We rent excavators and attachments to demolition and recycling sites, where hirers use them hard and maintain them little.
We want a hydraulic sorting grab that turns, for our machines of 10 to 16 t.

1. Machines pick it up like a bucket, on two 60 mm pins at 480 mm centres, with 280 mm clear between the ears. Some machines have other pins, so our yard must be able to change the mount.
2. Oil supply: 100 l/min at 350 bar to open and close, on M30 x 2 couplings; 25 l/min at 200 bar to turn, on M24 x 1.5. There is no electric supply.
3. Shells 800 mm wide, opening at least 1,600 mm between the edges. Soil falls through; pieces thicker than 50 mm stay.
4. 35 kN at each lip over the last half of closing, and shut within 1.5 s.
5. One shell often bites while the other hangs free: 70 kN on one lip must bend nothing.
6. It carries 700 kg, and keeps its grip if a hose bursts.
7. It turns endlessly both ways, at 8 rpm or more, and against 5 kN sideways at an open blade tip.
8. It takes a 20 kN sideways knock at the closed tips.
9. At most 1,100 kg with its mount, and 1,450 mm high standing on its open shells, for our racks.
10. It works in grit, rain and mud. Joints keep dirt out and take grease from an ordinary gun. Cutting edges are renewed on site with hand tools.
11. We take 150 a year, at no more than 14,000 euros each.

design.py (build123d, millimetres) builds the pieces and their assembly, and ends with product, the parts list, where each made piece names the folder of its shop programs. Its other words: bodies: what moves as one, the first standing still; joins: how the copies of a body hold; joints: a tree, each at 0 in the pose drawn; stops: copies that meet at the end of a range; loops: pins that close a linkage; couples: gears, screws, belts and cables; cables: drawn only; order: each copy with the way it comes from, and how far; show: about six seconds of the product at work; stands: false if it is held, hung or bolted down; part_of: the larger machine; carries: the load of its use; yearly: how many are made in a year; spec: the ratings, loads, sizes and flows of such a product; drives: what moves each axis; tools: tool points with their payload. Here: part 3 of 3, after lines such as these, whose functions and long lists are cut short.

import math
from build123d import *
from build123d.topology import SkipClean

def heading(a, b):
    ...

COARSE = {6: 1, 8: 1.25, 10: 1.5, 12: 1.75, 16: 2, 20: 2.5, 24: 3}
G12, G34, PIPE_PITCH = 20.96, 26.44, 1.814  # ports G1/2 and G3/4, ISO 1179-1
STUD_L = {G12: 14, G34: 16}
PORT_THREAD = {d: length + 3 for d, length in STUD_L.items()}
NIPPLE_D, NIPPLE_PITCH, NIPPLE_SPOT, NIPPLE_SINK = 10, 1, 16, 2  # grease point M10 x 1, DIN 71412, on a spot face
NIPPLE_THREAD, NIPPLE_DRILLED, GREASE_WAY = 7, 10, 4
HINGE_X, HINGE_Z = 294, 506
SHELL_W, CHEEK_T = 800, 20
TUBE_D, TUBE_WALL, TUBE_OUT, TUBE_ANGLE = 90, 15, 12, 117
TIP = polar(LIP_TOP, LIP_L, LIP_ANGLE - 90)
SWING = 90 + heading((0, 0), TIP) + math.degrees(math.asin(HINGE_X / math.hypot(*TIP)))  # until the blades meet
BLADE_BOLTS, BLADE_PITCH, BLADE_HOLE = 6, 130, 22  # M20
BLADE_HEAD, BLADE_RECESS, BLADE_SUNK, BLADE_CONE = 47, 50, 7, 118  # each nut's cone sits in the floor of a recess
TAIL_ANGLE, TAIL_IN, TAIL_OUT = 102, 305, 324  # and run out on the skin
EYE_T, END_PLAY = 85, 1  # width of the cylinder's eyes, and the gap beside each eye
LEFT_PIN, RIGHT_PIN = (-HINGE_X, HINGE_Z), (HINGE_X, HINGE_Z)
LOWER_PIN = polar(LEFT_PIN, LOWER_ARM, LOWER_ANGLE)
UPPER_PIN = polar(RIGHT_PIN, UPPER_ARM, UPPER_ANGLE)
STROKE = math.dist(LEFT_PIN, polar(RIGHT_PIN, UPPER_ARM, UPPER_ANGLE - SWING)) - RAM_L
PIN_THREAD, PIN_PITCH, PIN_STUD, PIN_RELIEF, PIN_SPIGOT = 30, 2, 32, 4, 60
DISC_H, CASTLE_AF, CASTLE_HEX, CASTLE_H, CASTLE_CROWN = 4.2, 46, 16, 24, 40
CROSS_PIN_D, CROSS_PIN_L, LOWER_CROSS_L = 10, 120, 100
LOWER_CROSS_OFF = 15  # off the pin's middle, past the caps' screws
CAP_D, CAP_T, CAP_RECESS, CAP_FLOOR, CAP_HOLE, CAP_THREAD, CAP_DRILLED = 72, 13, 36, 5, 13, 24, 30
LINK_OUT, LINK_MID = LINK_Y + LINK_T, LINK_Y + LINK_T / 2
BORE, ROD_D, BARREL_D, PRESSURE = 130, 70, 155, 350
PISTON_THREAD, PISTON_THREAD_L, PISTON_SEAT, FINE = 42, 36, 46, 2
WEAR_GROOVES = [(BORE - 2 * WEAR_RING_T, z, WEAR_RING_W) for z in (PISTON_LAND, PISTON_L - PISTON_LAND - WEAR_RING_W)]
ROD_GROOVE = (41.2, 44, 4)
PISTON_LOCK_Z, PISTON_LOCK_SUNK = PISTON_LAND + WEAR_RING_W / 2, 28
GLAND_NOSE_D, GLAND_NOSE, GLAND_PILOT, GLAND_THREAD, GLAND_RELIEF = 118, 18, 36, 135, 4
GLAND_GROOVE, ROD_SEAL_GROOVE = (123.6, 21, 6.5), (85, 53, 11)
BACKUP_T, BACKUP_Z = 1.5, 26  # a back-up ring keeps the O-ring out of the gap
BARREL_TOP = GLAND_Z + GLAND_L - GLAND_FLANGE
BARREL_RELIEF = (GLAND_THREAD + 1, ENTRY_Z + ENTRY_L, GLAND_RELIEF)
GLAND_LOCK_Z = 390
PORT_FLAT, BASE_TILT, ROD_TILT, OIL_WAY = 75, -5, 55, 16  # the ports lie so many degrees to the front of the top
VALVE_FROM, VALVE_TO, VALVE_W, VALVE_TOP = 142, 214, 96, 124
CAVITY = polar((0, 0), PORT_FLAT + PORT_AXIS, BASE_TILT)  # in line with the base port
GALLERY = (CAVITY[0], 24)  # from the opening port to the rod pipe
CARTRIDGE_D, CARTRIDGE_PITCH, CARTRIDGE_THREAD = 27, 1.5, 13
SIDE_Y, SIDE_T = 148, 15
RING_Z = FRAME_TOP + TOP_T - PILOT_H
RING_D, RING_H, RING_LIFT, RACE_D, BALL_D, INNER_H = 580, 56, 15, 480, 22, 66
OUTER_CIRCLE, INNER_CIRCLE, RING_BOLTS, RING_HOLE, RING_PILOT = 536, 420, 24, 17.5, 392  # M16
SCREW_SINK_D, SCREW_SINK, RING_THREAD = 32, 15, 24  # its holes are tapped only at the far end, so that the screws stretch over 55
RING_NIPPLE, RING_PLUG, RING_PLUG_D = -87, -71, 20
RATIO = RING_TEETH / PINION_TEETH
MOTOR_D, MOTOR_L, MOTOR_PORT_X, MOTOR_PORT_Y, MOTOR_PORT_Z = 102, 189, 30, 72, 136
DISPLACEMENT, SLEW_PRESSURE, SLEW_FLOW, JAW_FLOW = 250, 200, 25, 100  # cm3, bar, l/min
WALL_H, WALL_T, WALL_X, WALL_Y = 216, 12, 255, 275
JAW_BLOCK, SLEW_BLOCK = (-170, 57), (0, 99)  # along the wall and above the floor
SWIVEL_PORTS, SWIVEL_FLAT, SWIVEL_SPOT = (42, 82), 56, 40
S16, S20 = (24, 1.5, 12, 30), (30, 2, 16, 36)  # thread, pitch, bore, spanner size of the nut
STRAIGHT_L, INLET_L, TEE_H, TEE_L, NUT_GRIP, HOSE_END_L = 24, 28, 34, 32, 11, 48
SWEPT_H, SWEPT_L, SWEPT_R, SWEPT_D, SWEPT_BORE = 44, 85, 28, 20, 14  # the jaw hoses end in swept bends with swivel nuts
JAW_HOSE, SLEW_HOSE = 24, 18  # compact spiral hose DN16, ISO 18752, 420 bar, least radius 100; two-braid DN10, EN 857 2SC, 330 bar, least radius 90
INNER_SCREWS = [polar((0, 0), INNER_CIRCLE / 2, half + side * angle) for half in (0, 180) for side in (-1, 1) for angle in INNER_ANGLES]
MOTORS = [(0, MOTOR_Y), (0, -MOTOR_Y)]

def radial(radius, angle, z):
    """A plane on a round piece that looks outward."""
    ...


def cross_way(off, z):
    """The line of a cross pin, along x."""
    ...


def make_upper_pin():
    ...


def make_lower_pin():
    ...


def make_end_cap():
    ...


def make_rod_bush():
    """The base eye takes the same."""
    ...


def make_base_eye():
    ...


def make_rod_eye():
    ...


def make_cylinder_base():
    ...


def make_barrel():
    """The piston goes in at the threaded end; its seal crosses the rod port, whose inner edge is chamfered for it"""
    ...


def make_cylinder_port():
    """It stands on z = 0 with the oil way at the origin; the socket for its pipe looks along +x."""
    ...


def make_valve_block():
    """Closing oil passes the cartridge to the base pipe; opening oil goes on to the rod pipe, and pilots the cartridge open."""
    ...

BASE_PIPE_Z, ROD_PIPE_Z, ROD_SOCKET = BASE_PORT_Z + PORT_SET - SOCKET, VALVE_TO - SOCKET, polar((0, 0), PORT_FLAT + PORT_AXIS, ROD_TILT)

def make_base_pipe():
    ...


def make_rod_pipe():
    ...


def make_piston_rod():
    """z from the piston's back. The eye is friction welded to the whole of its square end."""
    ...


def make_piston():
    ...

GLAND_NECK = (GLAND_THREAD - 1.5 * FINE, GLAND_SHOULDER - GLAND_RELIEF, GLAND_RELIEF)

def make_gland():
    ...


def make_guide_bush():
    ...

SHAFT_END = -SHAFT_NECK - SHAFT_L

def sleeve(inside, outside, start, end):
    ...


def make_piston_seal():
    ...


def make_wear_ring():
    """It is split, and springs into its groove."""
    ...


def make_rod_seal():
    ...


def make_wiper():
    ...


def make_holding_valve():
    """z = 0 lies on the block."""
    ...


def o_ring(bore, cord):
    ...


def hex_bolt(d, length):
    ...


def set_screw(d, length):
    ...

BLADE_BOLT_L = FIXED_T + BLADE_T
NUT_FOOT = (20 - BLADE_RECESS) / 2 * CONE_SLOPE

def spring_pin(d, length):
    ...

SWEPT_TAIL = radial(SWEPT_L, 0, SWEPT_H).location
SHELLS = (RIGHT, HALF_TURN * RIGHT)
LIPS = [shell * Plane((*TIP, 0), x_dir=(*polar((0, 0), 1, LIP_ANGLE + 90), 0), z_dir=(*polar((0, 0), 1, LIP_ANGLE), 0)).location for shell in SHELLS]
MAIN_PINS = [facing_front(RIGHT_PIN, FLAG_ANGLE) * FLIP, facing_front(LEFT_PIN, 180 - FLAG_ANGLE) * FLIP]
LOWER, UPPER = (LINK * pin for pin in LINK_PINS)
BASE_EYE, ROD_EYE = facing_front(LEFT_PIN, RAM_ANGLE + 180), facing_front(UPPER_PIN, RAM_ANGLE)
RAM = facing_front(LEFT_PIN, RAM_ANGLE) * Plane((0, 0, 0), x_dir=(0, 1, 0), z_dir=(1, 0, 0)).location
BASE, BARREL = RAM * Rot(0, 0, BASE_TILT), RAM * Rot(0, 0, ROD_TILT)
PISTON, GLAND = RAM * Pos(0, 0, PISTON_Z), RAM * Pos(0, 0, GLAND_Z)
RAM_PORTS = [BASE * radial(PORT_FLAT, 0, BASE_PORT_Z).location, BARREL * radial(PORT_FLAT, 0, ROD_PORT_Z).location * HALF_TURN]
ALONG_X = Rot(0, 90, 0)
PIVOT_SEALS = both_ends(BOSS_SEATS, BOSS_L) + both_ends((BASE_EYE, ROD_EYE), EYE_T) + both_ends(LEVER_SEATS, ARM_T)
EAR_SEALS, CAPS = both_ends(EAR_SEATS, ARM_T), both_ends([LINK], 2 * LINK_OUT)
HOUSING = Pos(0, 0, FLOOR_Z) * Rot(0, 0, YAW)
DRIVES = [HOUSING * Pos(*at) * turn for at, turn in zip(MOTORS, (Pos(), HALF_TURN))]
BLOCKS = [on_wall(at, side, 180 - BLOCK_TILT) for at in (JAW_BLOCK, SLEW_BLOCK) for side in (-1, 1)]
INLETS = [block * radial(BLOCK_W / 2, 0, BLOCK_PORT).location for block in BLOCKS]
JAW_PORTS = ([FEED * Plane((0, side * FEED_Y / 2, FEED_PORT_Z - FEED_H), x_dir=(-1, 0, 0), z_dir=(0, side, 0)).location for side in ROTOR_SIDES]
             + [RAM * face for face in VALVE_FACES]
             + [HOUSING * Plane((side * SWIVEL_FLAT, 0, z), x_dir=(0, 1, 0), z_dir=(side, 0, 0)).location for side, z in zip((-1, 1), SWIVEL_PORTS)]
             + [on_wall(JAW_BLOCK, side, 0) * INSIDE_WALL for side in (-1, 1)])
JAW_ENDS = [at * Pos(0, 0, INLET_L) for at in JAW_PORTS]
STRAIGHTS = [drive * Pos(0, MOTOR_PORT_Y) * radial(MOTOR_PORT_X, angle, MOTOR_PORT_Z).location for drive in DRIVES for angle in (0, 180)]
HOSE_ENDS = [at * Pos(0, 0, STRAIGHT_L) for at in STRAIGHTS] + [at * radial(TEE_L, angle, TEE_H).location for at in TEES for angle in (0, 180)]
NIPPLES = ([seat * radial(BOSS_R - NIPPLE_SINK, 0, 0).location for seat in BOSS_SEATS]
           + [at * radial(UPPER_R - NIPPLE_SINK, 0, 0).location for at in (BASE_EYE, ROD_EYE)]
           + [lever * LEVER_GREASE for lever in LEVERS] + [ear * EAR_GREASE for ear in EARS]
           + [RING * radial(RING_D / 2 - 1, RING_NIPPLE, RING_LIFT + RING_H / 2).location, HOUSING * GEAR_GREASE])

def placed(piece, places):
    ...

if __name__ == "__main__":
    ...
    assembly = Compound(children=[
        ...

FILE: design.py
        UPPER * make_upper_pin(),  # Upper pin-1
        *placed(spring_pin(CROSS_PIN_D, CROSS_PIN_L), [UPPER * cross_way(0, side * LINK_MID) for side in (1, -1)]),  # Cross pin
        LOWER * make_lower_pin(),  # Lower pin-1
        *placed(spring_pin(CROSS_PIN_D, LOWER_CROSS_L), [LOWER * cross_way(LOWER_CROSS_OFF, side * LINK_MID) for side in (1, -1)]),  # Lower cross pin
        *placed(make_end_cap(), CAPS),  # End cap
        *placed(hex_bolt(12, 25), [cap * Pos(0, 0, CAP_FLOOR) for cap in CAPS]),  # Cap screw
        # cylinder
        BASE_EYE * Pos(0, 0, -EYE_T / 2) * make_base_eye(),  # Base eye-1
        BASE * make_cylinder_base(),  # Cylinder base-1
        BARREL * make_barrel(),  # Barrel-1
        *placed(make_cylinder_port(), RAM_PORTS),  # Cylinder port
        RAM * make_valve_block(),  # Valve block-1
        RAM * Pos(*CAVITY, VALVE_TO) * make_holding_valve(),  # Holding valve-1
        RAM * Pos(*CAVITY, BASE_PIPE_Z) * make_base_pipe(),  # Base pipe-1
        RAM * Pos(*GALLERY, ROD_PIPE_Z) * Rot(0, 0, heading(GALLERY, ROD_SOCKET)) * make_rod_pipe(),  # Rod pipe-1
        GLAND * make_gland(),  # Gland-1
        GLAND * make_guide_bush(),  # Guide bush-1
        GLAND * Pos(0, 0, (GLAND_GROOVE[1] + BACKUP_Z) / 2) * o_ring(123, 4),  # Gland O ring-1
        GLAND * sleeve(GLAND_GROOVE[0], BORE, BACKUP_Z, BACKUP_Z + BACKUP_T),  # Backup ring-1
        GLAND * make_rod_seal(),  # Rod seal-1
        GLAND * make_wiper(),  # Wiper-1
        BARREL * radial(GLAND_THREAD / 2 + 6, -90, GLAND_LOCK_Z).location * set_screw(6, 6),  # Gland lock screw-1
        PISTON * make_piston_rod(),  # Piston rod-1
        ROD_EYE * Pos(0, 0, -EYE_T / 2) * make_rod_eye(),  # Rod eye-1
        *placed(make_rod_bush(), (ROD_EYE, BASE_EYE)),  # Rod bush
        PISTON * make_piston(),  # Piston-1
        PISTON * make_piston_seal(),  # Piston seal-1
        *placed(make_wear_ring(), [PISTON * Pos(0, 0, z) for _, z, _ in WEAR_GROOVES]),  # Wear ring
        PISTON * Pos(0, 0, ROD_GROOVE[1] + ROD_GROOVE[2] / 2) * o_ring(41, 3),  # Piston O ring-1
        PISTON * radial(PISTON_THREAD / 2 + 12, 0, PISTON_LOCK_Z).location * set_screw(8, 12),  # Piston lock screw-1
    ])

# ---------------------------------------------------------------- product

S355, WEAR, ALLOY, CASE, C45 = "structural steel S355", "wear steel 450 HB", "alloy steel 42CrMo4", "case-hardening steel 16MnCr5", "steel C45"
BRONZE, ALUMINIUM = "phosphor bronze", "aluminium 5052-H32"
PAINT, BRIGHT, ZINC = "#2f3138 paint", "steel", "zinc steel"

MADE = {
    (S355, PAINT): ["Housing floor", "Side wall", "Front wall", "Rear wall", "Rib", "Top flange", "Port guard", "Port block", "Head plate", "Head cheek", "Pin collar",
                    "Frame top", "Frame side", "Belly", "Belly bar", "Left gusset", "Right gusset", "Boss", "Badge plate", "Shell tube", "Tube collar",
                    "Keeper", "Pin flag", "End cap", "Base eye", "Cylinder base", "Barrel", "Cylinder port", "Valve block", "Base pipe", "Rod pipe", "Rod eye"],
    (WEAR, PAINT): ["Hinge support", "Front support", "Lever", "Ear", "Link bar", "Shell cheek", "Shell skin", "Fixed blade", "Wear blade"],
    (ALLOY, "#b9a06a paint"): ["Coupler pin"],
    (ALLOY, PAINT): ["Main pin"],
    (ALLOY, "chrome"): ["Upper pin", "Lower pin", "Piston rod", "Swivel rotor"],
    (CASE, BRIGHT): ["Main bush", "Rod bush", "Lever bush", "Ear bush", "Pinion"],
    (C45, BRIGHT): ["Piston"],
    (C45, ZINC): ["Gland", "Swivel body", "Swivel cover", "Swivel block"],
    (S355, ZINC): ["End washer"],
    (BRONZE, "bronze"): ["Guide bush"],
    (ALUMINIUM, "#dcc6a4 paint"): ["Data plate"],
}
PIECES = {name: {"folder": name.lower().replace(" ", "_"), "material": material, "finish": finish} for (material, finish), names in MADE.items() for name in names}


def thread(male, d, pitch, start, end, place=Pos()):
    return {"male": male, "d": d, "pitch": pitch, "from": list((place * Pos(0, 0, start)).position), "to": list((place * Pos(0, 0, end)).position)}


PIECES["Gland"]["threads"] = [thread(True, GLAND_THREAD, FINE, GLAND_PILOT, GLAND_NECK[1])]
PIECES["Barrel"]["threads"] = [thread(False, GLAND_THREAD, FINE, BARREL_RELIEF[1] + GLAND_RELIEF, BARREL_TOP)]
PIECES["Piston rod"]["threads"] = [thread(True, PISTON_THREAD, FINE, 0, PISTON_THREAD_L)]
PIECES["Piston"]["threads"] = [thread(False, PISTON_THREAD, FINE, 0, PISTON_THREAD_L)]


def unit(name, grams, *threads, material="steel", finish=ZINC):
    return {"bought": name, "material": material, "finish": finish, "grams": grams, **({"threads": list(threads)} if threads else {})}


def seal(name, grams, material="rubber NBR", finish="black rubber"):
    return unit(name, grams, material=material, finish=finish)


def stud(d):
    return thread(True, d, PIPE_PITCH, 0, -STUD_L[d])


def cone_end(series, tip, place=Pos()):
    return thread(True, *series[:2], tip - NUT_GRIP, tip, place)


def union_nut(series):
    return thread(False, *series[:2], -NUT_GRIP, 0)


# Screws are grade 10.9, and O-rings under oil pressure 90 Shore
SLEWING_RING = "four-point ball slewing ring 580 x 356 x 71, internal gear module 6, 60 teeth, sealed, inner race drilled to order"
ORBITAL_MOTOR = "orbital hydraulic motor 250 cm3, 210 bar, 1 1/4 in splined shaft, four-bolt flange, with cross-port relief valves"
MOTOR_PORTS = [thread(False, G12, PIPE_PITCH, 0, -PORT_THREAD[G12], Pos(0, MOTOR_PORT_Y) * radial(MOTOR_PORT_X, angle, MOTOR_PORT_Z).location) for angle in (0, 180)]
MOTOR_NAMES = ("Rear motor", "Front motor")
for motor, rotation in zip(MOTOR_NAMES, ("standard", "reverse")):  # they stand back to back, so each line reaches opposite ports
    PIECES[motor] = unit(f"{ORBITAL_MOTOR}, {rotation} rotation", 11600, *MOTOR_PORTS, material="cast iron", finish="black paint")
    PIECES[f"{motor} shaft"] = unit(PIECES[motor]["bought"], 900, thread(False, 8, COARSE[8], SHAFT_END, SHAFT_END + 20), finish=BRIGHT)
BEARING = "ball bearing 6010-2RS, 50 x 80 x 16"
PIECES |= {
    "Outer race": unit(SLEWING_RING, 31000, thread(False, NIPPLE_D, NIPPLE_PITCH, 0, -NIPPLE_THREAD, radial(RING_D / 2 - 1, RING_NIPPLE, RING_LIFT + RING_H / 2).location), finish=PAINT),
    "Inner race": unit(SLEWING_RING, 36000, *[thread(False, 16, COARSE[16], INNER_H - RING_THREAD, INNER_H, Pos(x, y)) for x, y in INNER_SCREWS], finish=PAINT),
    "Race seal": seal(SLEWING_RING, 70),
    "Bearing inner ring": unit(BEARING, 110, finish=BRIGHT),
    "Bearing outer ring": unit(BEARING, 150, finish=BRIGHT),
    "Circlip": unit("external circlip DIN 471 50 x 2", 10, material="spring steel", finish="blackened steel") | {"flexible": True},
    "Rotary seal": seal("rotary seal 70 x 81 x 4.2, PTFE ring on an NBR O-ring, 400 bar", 8),
    "V ring": seal("V-ring VA-70, NBR", 9),
    "Block O ring": {"bought": "ORING 20x2.5", "material": "rubber NBR"},
    "Pivot seal": seal("pin seal 80 x 90 x 4, TPU lip in a steel case", 14, "TPU", "blue plastic"),
    "Ear seal": seal("pin seal 65 x 75 x 4, TPU lip in a steel case", 11, "TPU", "blue plastic"),
    "Gland O ring": {"bought": "ORING 123x4", "material": "rubber NBR"},
    "Piston O ring": {"bought": "ORING 41x3", "material": "rubber NBR"},
    "Backup ring": seal("back-up ring 123.6 x 130 x 1.5, NBR 90 Shore", 2),
    "Rod seal": seal("U-cup rod seal 70 x 85 x 10, TPU, 400 bar", 18, "TPU", "blue plastic"),
    "Wiper": seal("press-in rod wiper 70 x 80 x 7/10, TPU lip in a steel case", 22, "TPU", "blue plastic"),
    "Piston seal": seal("piston seal 130 x 109 x 8.1, PTFE ring on an NBR O-ring, 500 bar", 32),
    "Wear ring": seal("split piston guide ring 130 x 125 x 15, phenolic fabric", 18, "phenolic laminate", "brown plastic"),
    "Holding valve": unit("counterbalance cartridge valve M27 x 1.5, 150 l/min, pilot ratio 4.5, relieving at 420 bar", 330, thread(True, CARTRIDGE_D, CARTRIDGE_PITCH, 0, -CARTRIDGE_THREAD)),
    "Jaw inlet": unit("straight stud coupling ISO 8434-1 20S x G3/4, with soft seal, 400 bar", 130, stud(G34), cone_end(S20, INLET_L), finish=PAINT),
    "Slew inlet": unit("straight stud coupling ISO 8434-1 16S x G3/4, with soft seal, 400 bar", 140, stud(G34), cone_end(S16, INLET_L), finish=PAINT),
    "Jaw inlet cap": unit("blanking cap ISO 8434-1 20S", 150, union_nut(S20), finish=PAINT),
    "Slew inlet cap": unit("blanking cap ISO 8434-1 16S", 110, union_nut(S16), finish=PAINT),
    "Straight adaptor": unit("straight stud coupling ISO 8434-1 16S x G1/2, with soft seal, 400 bar", 85, stud(G12), cone_end(S16, STRAIGHT_L)),
    "Jaw adaptor": unit("straight stud coupling ISO 8434-1 20S x G3/4, with soft seal, 400 bar", 130, stud(G34), cone_end(S20, INLET_L)),
    "Jaw hose end": unit("crimped hose end DKOS 20S, swept 90 degrees, M30 x 2, for DN16, 420 bar", 380, union_nut(S20)),
    "Tee": unit("adjustable branch tee ISO 8434-1 16S x G3/4, with lock nut and O-ring, 400 bar", 260, stud(G34), *[cone_end(S16, TEE_L, radial(0, angle, TEE_H).location) for angle in (0, 180)]),
    "Hose end": unit("crimped hose end DKOS 16S, M24 x 1.5, 400 bar", 160, union_nut(S16)),
    "Grease nipple": unit("cone-headed grease nipple M10 x 1", 6, thread(True, NIPPLE_D, NIPPLE_PITCH, -5.5, 0)),
    "Blade bolt": unit("countersunk socket bolt M20 x 45, grade 10.9", 160, thread(True, 20, COARSE[20], -14, -BLADE_BOLT_L), finish=PAINT),
    "Cone nut": unit("conical nut M20, class 10", 55, thread(False, 20, COARSE[20], NUT_FOOT, BLADE_SUNK), finish=PAINT),
    "Castle nut": unit("castle nut DIN 979 M30 x 2", 150, thread(False, PIN_THREAD, PIN_PITCH, 0, CASTLE_HEX), finish=PAINT),
    "Disc spring": unit("disc spring 70 x 30.5 x 3, free height 5.1, 7400 N as fitted", 73, material="spring steel", finish=PAINT),
    "Nut pin": unit("slotted spring pin ISO 8752 6 x 40", 6, material="spring steel", finish="blackened steel"),
    "Cross pin": unit("slotted spring pin ISO 8752 10 x 120", 45, material="spring steel", finish="blackened steel"),
    "Lower cross pin": unit("slotted spring pin ISO 8752 10 x 100", 38, material="spring steel", finish="blackened steel"),
    "Ring screw": unit("flanged socket screw M16 x 80, grade 10.9, flange 30", 175, thread(True, 16, COARSE[16], -36, -80), finish="blackened steel"),
    "Rivet": {"bought": "RIVET 3x13"},
    "Head bolt": {"bought": "ISO4017 M24x90", "finish": PAINT},
    "Head screw": {"bought": "ISO4017 M24x55", "finish": PAINT},
    "Head washer": {"bought": "ISO7089 M24", "finish": ZINC},
    "Head nut": {"bought": "ISO7040 M24", "finish": ZINC},
    "Ring bolt": {"bought": "ISO4762 M16x55"},
    "Flange screw": {"bought": "ISO4762 M12x35"},
    "Cover screw": {"bought": "ISO4762 M8x25"},
    "Block screw": {"bought": "ISO4762 M10x90"},
    "End screw": {"bought": "ISO4017 M8x20"},
    "Cap screw": {"bought": "ISO4017 M12x25", "finish": PAINT},
    "Gland lock screw": {"bought": "ISO4026 M6x6"},
    "Piston lock screw": {"bought": "ISO4026 M8x12"},
}


LEFTWARD, RIGHTWARD, FRONT, REAR, ABOVE, BELOW = (-1, 0, 0), (1, 0, 0), (0, -1, 0), (0, 1, 0), (0, 0, 1), (0, 0, -1)


def copies(name, first, last=None):
    return [f"{name}-{k}" for k in range(first, (last or first) + 1)]


def joined(how, to, *others):
    return [[other, to, how] for group in others for other in group]


def put(what, way=ABOVE, travel=100):
    return {"put": what, "from": list(way), "travel": travel}


def way_of(place, sign=1):
    """The z axis of a place."""
    return list(Plane(place).z_dir * sign)


def each(name, places, numbers, travel=60, sign=1):
    """Copies that go in one by one, each along the z axis of its place."""
    return [put(copies(name, k), way_of(places[k - 1], sign), travel) for k in numbers]


def group(name, steps):
    return {"group": name, "steps": steps}


ACROSS_HOUSING, ALONG_HOUSING = way_of(HOUSING * ALONG_X), way_of(HOUSING * Rot(-90, 0, 0))
ALONG_RAM, ALONG_CROSS_PINS, ALONG_LOWER_CROSS = way_of(RAM), way_of(UPPER * ALONG_X), way_of(LOWER * ALONG_X)


def at_pin(pin):
    return [pin[0], 0, pin[1]]


def against(way):
    return [-v for v in way]


def pair(name, k):
    return copies(name, 2 * k - 1, 2 * k)


def shell_pieces(k, arm):
    """k = 1 is the right shell and 2 the left."""
    bolts = [c for name in ("Blade bolt", "Cone nut") for c in copies(name, (k - 1) * BLADE_BOLTS + 1, k * BLADE_BOLTS)]
    singles = ("Shell tube", "Shell skin", "Hinge support", "Front support", "Keeper", "Fixed blade", "Wear blade", "Main pin", "Pin flag", "Disc spring", "Castle nut", "Nut pin")
    return [f"{name}-{k}" for name in singles] + pair("Shell cheek", k) + pair("Tube collar", k) + pair(arm, 1) + pair(f"{arm} bush", 1) + pair("Grease nipple", k + 3) + bolts


def shell_welds(k, arm):
    cheeks, collars, arms = pair("Shell cheek", k), pair("Tube collar", k), [f"Hinge support-{k}", f"Front support-{k}", *pair(arm, 1)]
    return (joined("weld", f"Shell tube-{k}", cheeks, collars, arms) + joined("weld", f"Shell skin-{k}", cheeks, arms, copies("Shell tube", k))
            + joined("weld", f"Fixed blade-{k}", cheeks, copies("Shell skin", k)) + [[collar, cheek, "weld"] for collar, cheek in zip(collars, cheeks)]
            + [[f"Keeper-{k}", f"Hinge support-{k}", "weld"], [f"Pin flag-{k}", f"Main pin-{k}", "weld"]])


def shell_steps(k, arm):
    near, far = way_of(SHELLS[k - 1]), way_of(SHELLS[k - 1], -1)
    return [put(copies("Shell tube", k)), put(copies(arm, 1), near, 500), put(copies(arm, 2), far, 500), put(copies("Front support", k), FRONT, 500), put(copies("Hinge support", k), REAR, 500),
            put(copies("Shell skin", k), way_of(SHELLS[k - 1] * radial(0, TAIL_ANGLE - 80, 0).location), 500), put(copies("Fixed blade", k), way_of(LIPS[k - 1])),
            *[put(copies(name, copy), way) for name in ("Shell cheek", "Tube collar") for copy, way in ((2 * k - 1, near), (2 * k, far))], put(copies("Keeper", k), REAR, 30),
            put(copies(f"{arm} bush", 1), near, 50), put(copies(f"{arm} bush", 2), far, 50), *each("Grease nipple", NIPPLES, (2 * k + 5, 2 * k + 6), 15)]


def blade_steps(k):
    numbers = (k - 1) * BLADE_BOLTS + 1, k * BLADE_BOLTS
    return [put(copies("Wear blade", k), way_of(LIPS[k - 1])), put(copies("Blade bolt", *numbers), way_of(LIPS[k - 1], -1), 60), put(copies("Cone nut", *numbers), way_of(LIPS[k - 1]), 40)]


def seal_steps(first, last):
    return each("Pivot seal", PIVOT_SEALS, range(first, last + 1), 10)


def fed(what, *moves):
    """Its way out, as (direction, length) moves."""
    return {"put": what, "path": [[length * v for v in way] for way, length in moves]}


def ring_screws(way):
    """Those between the frame's sides are reached from its ends, the others from front and rear."""
    return [f"Ring screw-{k}" for k, (x, y) in enumerate(INNER_SCREWS, 1) if (x * way[0] if abs(y) < SIDE_Y else y * way[1]) > 0]


def wall_fitting_steps(side, k):
    """They are screwed into the port blocks from inside the housing."""
    inward = [-side * v for v in ACROSS_HOUSING]
    return [*[fed(fitting, (inward, 110), (ABOVE, 250)) for fitting in (copies("Jaw adaptor", k + 6), copies("Jaw hose end", k + 6), copies("Tee", k))],
            *[fed(copies("Hose end", end), (way_of(HOSE_ENDS[end - 1]), 15), (inward, 80), (ABOVE, 250)) for end in (2 * k + 3, 2 * k + 4)]]


def frame_hose_steps(*ends):
    """The hoses come in through the frame's left opening."""
    return [fed(copies("Jaw hose end", k), (way_of(JAW_ENDS[k - 1]), NUT_GRIP + 0.5), (LEFTWARD, 450)) for k in ends]


def pin_steps(k):
    return [group(f"main pin {k}", [put(copies("Main pin", k)), put(copies("Pin flag", k), REAR, 30)]), put([f"@main pin {k}"], REAR, 520),
            put(copies("Disc spring", k), FRONT, 50), put(copies("Castle nut", k), FRONT, 50), put(copies("Nut pin", k), way_of(MAIN_PINS[k - 1] * ALONG_X, -1), 50)]


HOUSING_STEPS = [
    put(["Housing floor-1"]), put(["Front wall-1", "Rear wall-1"], travel=30), put(["Side wall-1"], ACROSS_HOUSING), put(["Side wall-2"], against(ACROSS_HOUSING)),
    put(["Rib-1"], against(ALONG_HOUSING)), put(["Rib-2"], ALONG_HOUSING), put(["Top flange-1"]), put(["Port guard-1"], ACROSS_HOUSING), put(["Port guard-2"], against(ACROSS_HOUSING)),
    *each("Port block", BLOCKS, range(1, 5), 130), put(["Data plate-1"], against(ALONG_HOUSING), 20), put(copies("Rivet", 1, 4), against(ALONG_HOUSING), 30)]
FRAME_STEPS = [
    put(["Frame top-1"]), put(copies("Frame side", 1, 2), BELOW), put(["Boss-1", "Boss-3"], FRONT), put(["Boss-2", "Boss-4"], REAR), put(["Belly-1"], BELOW), put(["Belly bar-1"], BELOW),
    put(["Left gusset-1", "Right gusset-2", "Badge plate-1"], FRONT), put(["Left gusset-2", "Right gusset-1", "Badge plate-2"], REAR),
    put(["Main bush-1", "Main bush-3"], FRONT), put(["Main bush-2", "Main bush-4"], REAR), *each("Grease nipple", NIPPLES, range(1, 5), 15), *seal_steps(1, 8)]
PIPE_STEPS = [put(["Valve block-1"]), put(["Rod pipe-1"], ALONG_RAM, 10), put(["Cylinder port-2"], ALONG_RAM, 10)]
# The barrel is honed through with its pipework on, and only then closed by the base
BARREL_STEPS = [
    put(["Barrel-1"]), group("pipework", PIPE_STEPS), put(["@pipework"], way_of(RAM * radial(0, (BASE_TILT + ROD_TILT) / 2, 0).location)),
    put(["Cylinder base-1"], against(ALONG_RAM)), put(["Base eye-1"], against(ALONG_RAM)), put(["Base pipe-1"], against(ALONG_RAM)), put(["Cylinder port-1"], against(ALONG_RAM)),
    put(["Rod bush-2"], FRONT), *each("Grease nipple", NIPPLES, [5], 15), *seal_steps(9, 10)]
GLAND_STEPS = [put(["Gland-1"]), put(["Guide bush-1"], against(ALONG_RAM), 55), put(["Rod seal-1"], ALONG_RAM, 40), put(["Wiper-1"], ALONG_RAM, 20),
               put(["Backup ring-1"], against(ALONG_RAM), 35), put(["Gland O ring-1"], against(ALONG_RAM), 30)]
ROD_STEPS = [
    put(["Piston rod-1"]), put(["Rod eye-1"], ALONG_RAM), put(["Rod bush-1"], FRONT), *each("Grease nipple", NIPPLES, [6], 15), *seal_steps(11, 12),
    group("gland", GLAND_STEPS), put(["@gland"], against(ALONG_RAM), 320), put(["Piston O ring-1"], against(ALONG_RAM), 70), put(["Piston-1"], against(ALONG_RAM), 80),
    put(["Piston lock screw-1"], way_of(PISTON * ALONG_X), 50), put(["Piston seal-1"], against(ALONG_RAM), 70),
    put(["Wear ring-1"], against(ALONG_RAM), 45), put(["Wear ring-2"], ALONG_RAM, 25)]
CYLINDER_STEPS = [
    *BARREL_STEPS, group("rod", ROD_STEPS), put(["@rod"], ALONG_RAM, 310), put(["Gland lock screw-1"], way_of(BARREL * Rot(90, 0, 0)), 15),
    put(["Holding valve-1"], ALONG_RAM, 60), *each("Jaw adaptor", JAW_PORTS, (3, 4), 20)]
LINKAGE_STEPS = [
    *shell_steps(1, "Lever"), *seal_steps(13, 16), group("cylinder", CYLINDER_STEPS), put(["@cylinder"], against(ALONG_RAM), 150), put(["Link bar-1"], FRONT, 60), put(["Link bar-2"], REAR, 60),
    put(["Upper pin-1"], FRONT, 260), put(copies("Cross pin", 1, 2), ALONG_CROSS_PINS, 130)]
SWIVEL_STEPS = [
    put(["Swivel body-1"]), *[put(copies("Rotary seal", k), travel=130) for k in (1, 2, 3)], put(["Swivel rotor-1"], travel=230), put(["Bearing inner ring-1", "Bearing outer ring-1"], travel=40),
    put(["Circlip-1"], travel=20), put(["Swivel cover-1"], travel=20), put(copies("Cover screw", 1, 4), travel=30), put(["V ring-1"], BELOW, 90),
    group("swivel block", [put(["Swivel block-1"]), put(copies("Block O ring", 1, 2), travel=10)]), put(["@swivel block"], BELOW, 20), put(copies("Block screw", 1, 2), BELOW)]
HEAD_STEPS = [
    put(["Head plate-1"]), put(copies("Head cheek", 1, 2)), put(copies("Coupler pin", 1, 2), ACROSS_HOUSING, 400),
    put(["Pin collar-1", "Pin collar-3"], ACROSS_HOUSING, 30), put(["Pin collar-2", "Pin collar-4"], against(ACROSS_HOUSING), 30)]


def motor_steps(k):
    motor = MOTOR_NAMES[k - 1]
    return [group(f"motor {k}", [put([f"{motor}-1", f"{motor} shaft-1"]), put(copies("Pinion", k), BELOW, 60),
                                 put(copies("End washer", k), BELOW, 20), put(copies("End screw", k), BELOW, 30)]), put([f"@motor {k}"], travel=340)]


ORDER = [
    *HOUSING_STEPS,
    put(["Outer race-1", "Inner race-1", "Race seal-1"], BELOW), put(copies("Ring bolt", 1, RING_BOLTS), BELOW), *each("Grease nipple", NIPPLES, (11, 12), 15),
    group("frame", FRAME_STEPS), put(["@frame"], BELOW),
    *[fed(ring_screws(way), (BELOW, 100), (way, 400)) for way in (LEFTWARD, RIGHTWARD, FRONT, REAR)],
    group("linkage", LINKAGE_STEPS), fed(["@linkage"], (ABOVE, 82), (RIGHTWARD, 850)) | {"turn": {"at": at_pin(LOWER_PIN), "axis": REAR, "angle": 9}},
    *pin_steps(1), *frame_hose_steps(3, 4),
    group("left shell", [*shell_steps(2, "Ear"), *each("Ear seal", EAR_SEALS, range(1, 5), 10)]), put(["@left shell"], LEFTWARD, 250), *pin_steps(2),
    put(["Lower pin-1"], FRONT, 260), put(copies("Lower cross pin", 1, 2), against(ALONG_LOWER_CROSS), 110), *each("End cap", CAPS, (1, 2), 20), *each("Cap screw", CAPS, (1, 2), 35),
    *wall_fitting_steps(-1, 1), *wall_fitting_steps(1, 2),
    *motor_steps(1), *motor_steps(2), group("swivel", SWIVEL_STEPS), put(["@swivel"], travel=430), put(copies("Flange screw", 1, 12), travel=40),
    *each("Jaw adaptor", JAW_PORTS, (1, 2, 5, 6), 20), *frame_hose_steps(1, 2), *each("Jaw hose end", JAW_ENDS, (5, 6), 15),
    *each("Straight adaptor", STRAIGHTS, range(1, 5), 20), *each("Hose end", HOSE_ENDS, range(1, 5), 15),
    *each("Jaw inlet", INLETS, (1, 2), 20), *each("Slew inlet", INLETS[2:], (1, 2), 20), *each("Jaw inlet cap", INLETS, (1, 2), 20), *each("Slew inlet cap", INLETS[2:], (1, 2), 20),
    *blade_steps(1), *blade_steps(2),
    group("head", HEAD_STEPS), put(["@head"]), put(copies("Head screw", 1, 4), travel=70), put(copies("Head bolt", 1, 8)),
    *[fed(copies(name, first, first + 3), (BELOW, 45), (way, 100)) for name in ("Head washer", "Head nut") for first, way in ((1, against(ALONG_HOUSING)), (5, ALONG_HOUSING))]]

# Welds are MAG fillets, bevelled on the barrel and in the pin collars; the pipes are TIG welded, and the rod eye friction welded; beads are left off
# The piston and all screws in tapped holes are set with thread adhesive, which is not listed
WALLS = copies("Side wall", 1, 2) + ["Front wall-1", "Rear wall-1"]
SEALED_SEATS = [*copies("Boss", 1, 4), "Base eye-1", "Rod eye-1", *copies("Lever", 1, 2)]
JOINS = [
    *joined("weld", "Housing floor-1", WALLS), *joined("weld", "Top flange-1", WALLS, copies("Rib", 1, 2)),
    *joined("weld", "Front wall-1", WALLS[:2], ["Rib-1"]), *joined("weld", "Rear wall-1", WALLS[:2], ["Rib-2"]),
    *joined("weld", "Side wall-1", ["Port guard-1", "Port block-2", "Port block-4"]), *joined("weld", "Side wall-2", ["Port guard-2", "Port block-1", "Port block-3"]),
    *joined("weld", "Head cheek-1", ["Head plate-1", "Pin collar-1", "Pin collar-3"]), *joined("weld", "Head cheek-2", ["Head plate-1", "Pin collar-2", "Pin collar-4"]),
    *[weld for k in (1, 2) for weld in joined("weld", f"Coupler pin-{k}", pair("Pin collar", k), pair("Head cheek", 1))],
    *joined("weld", "Frame top-1", copies("Frame side", 1, 2), copies("Left gusset", 1, 2), copies("Right gusset", 1, 2)),
    *joined("weld", "Belly-1", copies("Frame side", 1, 2), copies("Boss", 1, 4), ["Belly bar-1"]),
    *joined("weld", "Frame side-1", ["Boss-1", "Boss-3", "Left gusset-1", "Right gusset-2", "Badge plate-1"]),
    *joined("weld", "Frame side-2", ["Boss-2", "Boss-4", "Left gusset-2", "Right gusset-1", "Badge plate-2"]),
    *shell_welds(1, "Lever"), *shell_welds(2, "Ear"),
    *joined("weld", "Cylinder base-1", ["Base eye-1", "Barrel-1", "Cylinder port-1"]), *joined("weld", "Barrel-1", ["Valve block-1", "Cylinder port-2"]),
    *joined("weld", "Base pipe-1", ["Valve block-1", "Cylinder port-1"]), *joined("weld", "Rod pipe-1", ["Valve block-1", "Cylinder port-2"]), ["Rod eye-1", "Piston rod-1", "weld"],
    *[join for k, seat in enumerate(SEALED_SEATS, 1) for join in joined("press", seat, pair("Pivot seal", k))],
    *[join for k in (1, 2) for join in joined("press", f"Ear-{k}", pair("Ear seal", k))],
    *[[f"Main bush-{k}", f"Boss-{k}", "press"] for k in range(1, 5)], ["Rod bush-1", "Rod eye-1", "press"], ["Rod bush-2", "Base eye-1", "press"],
    *[[f"{inner}-{k}", f"{outer}-{k}", "press"] for k in (1, 2)
      for inner, outer in (("Lever bush", "Lever"), ("Ear bush", "Ear"), ("Cross pin", "Link bar"), ("Lower cross pin", "Link bar"), ("Nut pin", "Main pin"))],
    *joined("press", "Upper pin-1", pair("Cross pin", 1)), *joined("press", "Lower pin-1", pair("Lower cross pin", 1)),
    *joined("press", "Gland-1", ["Guide bush-1", "Rod seal-1", "Wiper-1"]), *joined("press", "Swivel rotor-1", ["Bearing inner ring-1", "V ring-1"])]

HOSE_R, CLOSE_LOOP_X, OPEN_LOOP_X = 100, -346, -312  # the cylinder's hoses cross the frame's left opening, one inside the other
REAR_LOOP_Y = 240  # in the housing the jaw hoses swing round the rear motor, one above the other
JAW_TAILS, SLEW_TAILS = [end * SWEPT_TAIL for end in JAW_ENDS], [end * Pos(0, 0, HOSE_END_L) for end in HOSE_ENDS]


def hose(d, first, last, between=()):
    """From one hose end (body, tail) to another, through (point, direction) pairs."""
    start, end = ([body, list(tail.position), way_of(tail, sign)] for (body, tail), sign in zip((first, last), (1, -1)))
    return {"d": d, "finish": "black rubber", "through": [start, *[[first[0], list(point), list(way)] for point, way in between], end]}


def frame_hose(block, valve, x):
    """From the swivel's block to the far side of the valve, in two bends."""
    tails = [Plane(JAW_TAILS[k - 1]) for k in (block, valve)]
    first, last = (tail.origin + tail.z_dir * (x - tail.origin.X) / tail.z_dir.X for tail in tails)
    across, back = (last - first).normalized(), -tails[1].z_dir
    reach = HOSE_R * math.tan(math.radians(across.get_angle(back)) / 2)
    between = [(first + (HOSE_R, 0, 0), LEFTWARD), (first + HOSE_R * across, across), (last - reach * across, across), (last + reach * back, back)]
    return hose(JAW_HOSE, ("frame", JAW_TAILS[block - 1]), ("barrel", JAW_TAILS[valve - 1]), between)


def housing_hose(side, wall, swivel, z):
    """From a wall to the far side of the swivel, in a half circle."""
    reach, near = WALL_X - WALL_T - INLET_L - SWEPT_H, SWIVEL_FLAT + INLET_L + SWEPT_H
    points = [(side * reach, REAR_LOOP_Y - (reach + near) / 2, JAW_BLOCK[1]), (side * (reach - near) / 2, REAR_LOOP_Y, z)]
    between = [((HOUSING * Pos(*point)).position, way) for point, way in zip(points, (ALONG_HOUSING, [-side * v for v in ACROSS_HOUSING]))]
    return hose(JAW_HOSE, ("housing", JAW_TAILS[wall - 1]), ("housing", JAW_TAILS[swivel - 1]), between)


RAM_FORCE = round(PRESSURE / 10 * math.pi * BORE**2 / 4, -3)
RAM_SPEED = round(JAW_FLOW * 1e6 / 60 / (math.pi * BORE**2 / 4))
SLEW_TORQUE = round(len(MOTORS) * DISPLACEMENT * SLEW_PRESSURE / (20 * math.pi) * RATIO * 0.85, -2)  # 85% through motors and gears
SLEW_SPEED = SLEW_FLOW * 1000 / (len(MOTORS) * DISPLACEMENT) / RATIO * 6
PAYLOAD = 700  # kg, which is 400 litres of rubble
CLOSING_FORCE = 35000  # N at each lip over the last half of the closing, with a friction of 0.1 in the greased pins
TIP_AT = [HINGE_X + TIP[0], 0, 0]

product = {
    "name": "Rotating demolition and sorting grab, 800 mm",
    "yearly": 150,
    "part_of": "excavator",
    "stands": False,  # at work it hangs from the excavator by its two coupler pins
    "pieces": PIECES,
    "bodies": {
        "housing": ["Housing floor-1"],
        "frame": ["Frame top-1", "Belly-1", "Belly bar-1", "Inner race-1", "Race seal-1", "Swivel rotor-1", "Bearing inner ring-1", "Circlip-1", "V ring-1", "Swivel block-1",
                  *[c for name in ("Frame side", "Left gusset", "Right gusset", "Badge plate", "Block O ring", "Block screw", "Jaw adaptor", "Jaw hose end") for c in copies(name, 1, 2)],
                  *[c for name in ("Boss", "Main bush", "Grease nipple") for c in copies(name, 1, 4)], *copies("Pivot seal", 1, 8), *copies("Ring screw", 1, RING_BOLTS)],
        "right shell": [*shell_pieces(1, "Lever"), *copies("Pivot seal", 13, 16)],
        "left shell": [*shell_pieces(2, "Ear"), *copies("Ear seal", 1, 4)],
        "link": [*[c for name in ("Link bar", "Cross pin", "Lower cross pin", "End cap", "Cap screw") for c in copies(name, 1, 2)], "Upper pin-1", "Lower pin-1"],
        "barrel": ["Barrel-1", "Cylinder base-1", "Base eye-1", "Rod bush-2", "Grease nipple-5", "Gland-1", "Guide bush-1", "Gland O ring-1", "Backup ring-1",
                   "Rod seal-1", "Wiper-1", "Gland lock screw-1", "Valve block-1", "Holding valve-1", "Base pipe-1", "Rod pipe-1", *copies("Pivot seal", 9, 10),
                   *copies("Cylinder port", 1, 2), *copies("Jaw adaptor", 3, 4), *copies("Jaw hose end", 3, 4)],
        "rod": ["Piston rod-1", "Rod eye-1", "Rod bush-1", "Grease nipple-6", "Piston-1", "Piston seal-1", "Piston O ring-1",
                "Piston lock screw-1", *copies("Wear ring", 1, 2), *copies("Pivot seal", 11, 12)],
        **{name: [f"Pinion-{k}", f"{MOTOR_NAMES[k - 1]} shaft-1", f"End washer-{k}", f"End screw-{k}"] for k, name in ((1, "rear pinion"), (2, "front pinion"))},
    },
    "joins": JOINS,
    "joints": [  # the slew is endless; the loops let the cylinder swing only 4 degrees and the link 76, so these two have no range
        {"name": "slew", "type": "hinge", "on": "housing", "moves": "frame", "at": [0, 0, RING_Z], "axis": [0, 0, 1]},
        {"name": "cylinder swing", "type": "hinge", "on": "frame", "moves": "barrel", "at": at_pin(LEFT_PIN), "axis": FRONT},
        {"name": "ram", "type": "slide", "on": "barrel", "moves": "rod", "at": list(GLAND.position), "axis": ALONG_RAM, "range": [0, STROKE]},
        {"name": "right shell", "type": "hinge", "on": "frame", "moves": "right shell", "at": at_pin(RIGHT_PIN), "axis": REAR, "range": [0, SWING]},
        {"name": "left shell", "type": "hinge", "on": "frame", "moves": "left shell", "at": at_pin(LEFT_PIN), "axis": FRONT, "range": [0, SWING]},
        {"name": "link", "type": "hinge", "on": "right shell", "moves": "link", "at": at_pin(UPPER_PIN), "axis": FRONT},
        *[{"name": name, "type": "hinge", "on": "housing", "moves": name, "at": list(drive.position), "axis": [0, 0, 1]} for name, drive in zip(("rear pinion", "front pinion"), DRIVES)],
    ],
    "loops": [{"between": ["rod", "link"], "at": at_pin(UPPER_PIN), "axis": REAR}, {"between": ["link", "left shell"], "at": at_pin(LOWER_PIN), "axis": REAR}],
    "couples": [{"follows": name, "drive": "slew", "ratio": RATIO, "between": [f"Pinion-{k}", "Inner race-1"]} for k, name in ((1, "rear pinion"), (2, "front pinion"))],
    "stops": [{"joint": "ram", "at": 0, "between": ["Piston-1", "Cylinder base-1"]}, {"joint": "ram", "at": STROKE, "between": copies("Wear blade", 1, 2)}],
    "drives": [
        {"joint": "slew", "by": ["Rear motor-1", "Rear motor shaft-1"], "rated": SLEW_TORQUE, "peak": SLEW_TORQUE, "speed": SLEW_SPEED},
        # the rating is that of closing; on its rod side the ram opens with 71% of it
        {"joint": "ram", "by": ["Barrel-1", "Piston rod-1"], "rated": RAM_FORCE, "peak": RAM_FORCE, "speed": RAM_SPEED},
    ],
    "carries": [{"on": copies("Wear blade", 1, 2), "newtons": 10 * PAYLOAD}],
    "tools": [{"on": "Wear blade-1", "at": TIP_AT, "payload_kg": PAYLOAD}],  # the two shells share it
    # Supply: oil from the excavator, at four capped inlets. There are no electrics; its valves and pilot lock stop the grab.
    #   close, 350 bar, 100 l/min: right jaw inlet, hose, swivel (lower groove), hose, rear port of the valve block, holding valve, base pipe
    #   open, 350 bar, 100 l/min: left jaw inlet, hose, swivel (upper groove), hose, front port of the valve block, rod pipe; it also pilots the holding valve
    #   hold: without that pilot the valve shuts the oil in behind the piston, whatever hose or seal fails, and relieves it at 420 bar
    #   slew either way, 200 bar, 25 l/min: left or right slew inlet, tee, one hose to each motor; trapped oil holds the frame
    "cables": [
        housing_hose(1, 8, 5, SWIVEL_PORTS[0]), housing_hose(-1, 7, 6, SWIVEL_PORTS[1]), frame_hose(1, 3, CLOSE_LOOP_X), frame_hose(2, 4, OPEN_LOOP_X),
        *[hose(SLEW_HOSE, ("housing", SLEW_TAILS[tee - 1]), ("housing", SLEW_TAILS[motor - 1])) for tee, motor in ((5, 2), (6, 3), (7, 1), (8, 4))],
    ],
    "order": ORDER,
    "show": [
        {"move": {"ram": STROKE}, "seconds": 1.3},
        {"move": {"slew": 100}, "seconds": 1.8},
        {"move": {"ram": 0}, "seconds": 1.3},
        {"move": {"slew": 0, "ram": STROKE / 2}, "seconds": 1.8},
        {"move": {"ram": 0}, "seconds": 0.7},
    ],
    "spec": {
        "grams": 832000 + 100000,
        "size": [None, SHELL_W + 2 * TUBE_OUT, None],
        "work": [{"drive": "ram", "by": "fluid", "out": "right shell", "travel": SWING, "newtons": round(CLOSING_FORCE * math.hypot(*TIP), -5), "rated": RAM_FORCE}],
        "loads": [{"in": "Barrel-1", "bar": PRESSURE}, {"in": "Swivel body-1", "bar": PRESSURE},
                  *[{"on": f"Wear blade-{k}", "newtons": CLOSING_FORCE, "way": way_of(lip), "at": list(lip.position)} for k, lip in enumerate(LIPS, 1)]],
        "mates": [["Port block-1", "G3/4"], ["Jaw inlet-1", "M30x2"], ["Slew inlet-1", "M24x1.5"]],
        "flows": [{"of": "hydraulic oil", "bar": PRESSURE, "in": list(JAW_ENDS[first].position), "out": list(JAW_ENDS[last].position), "bore": SWEPT_BORE} for first, last in ((4, 0), (5, 1))],
    },
}
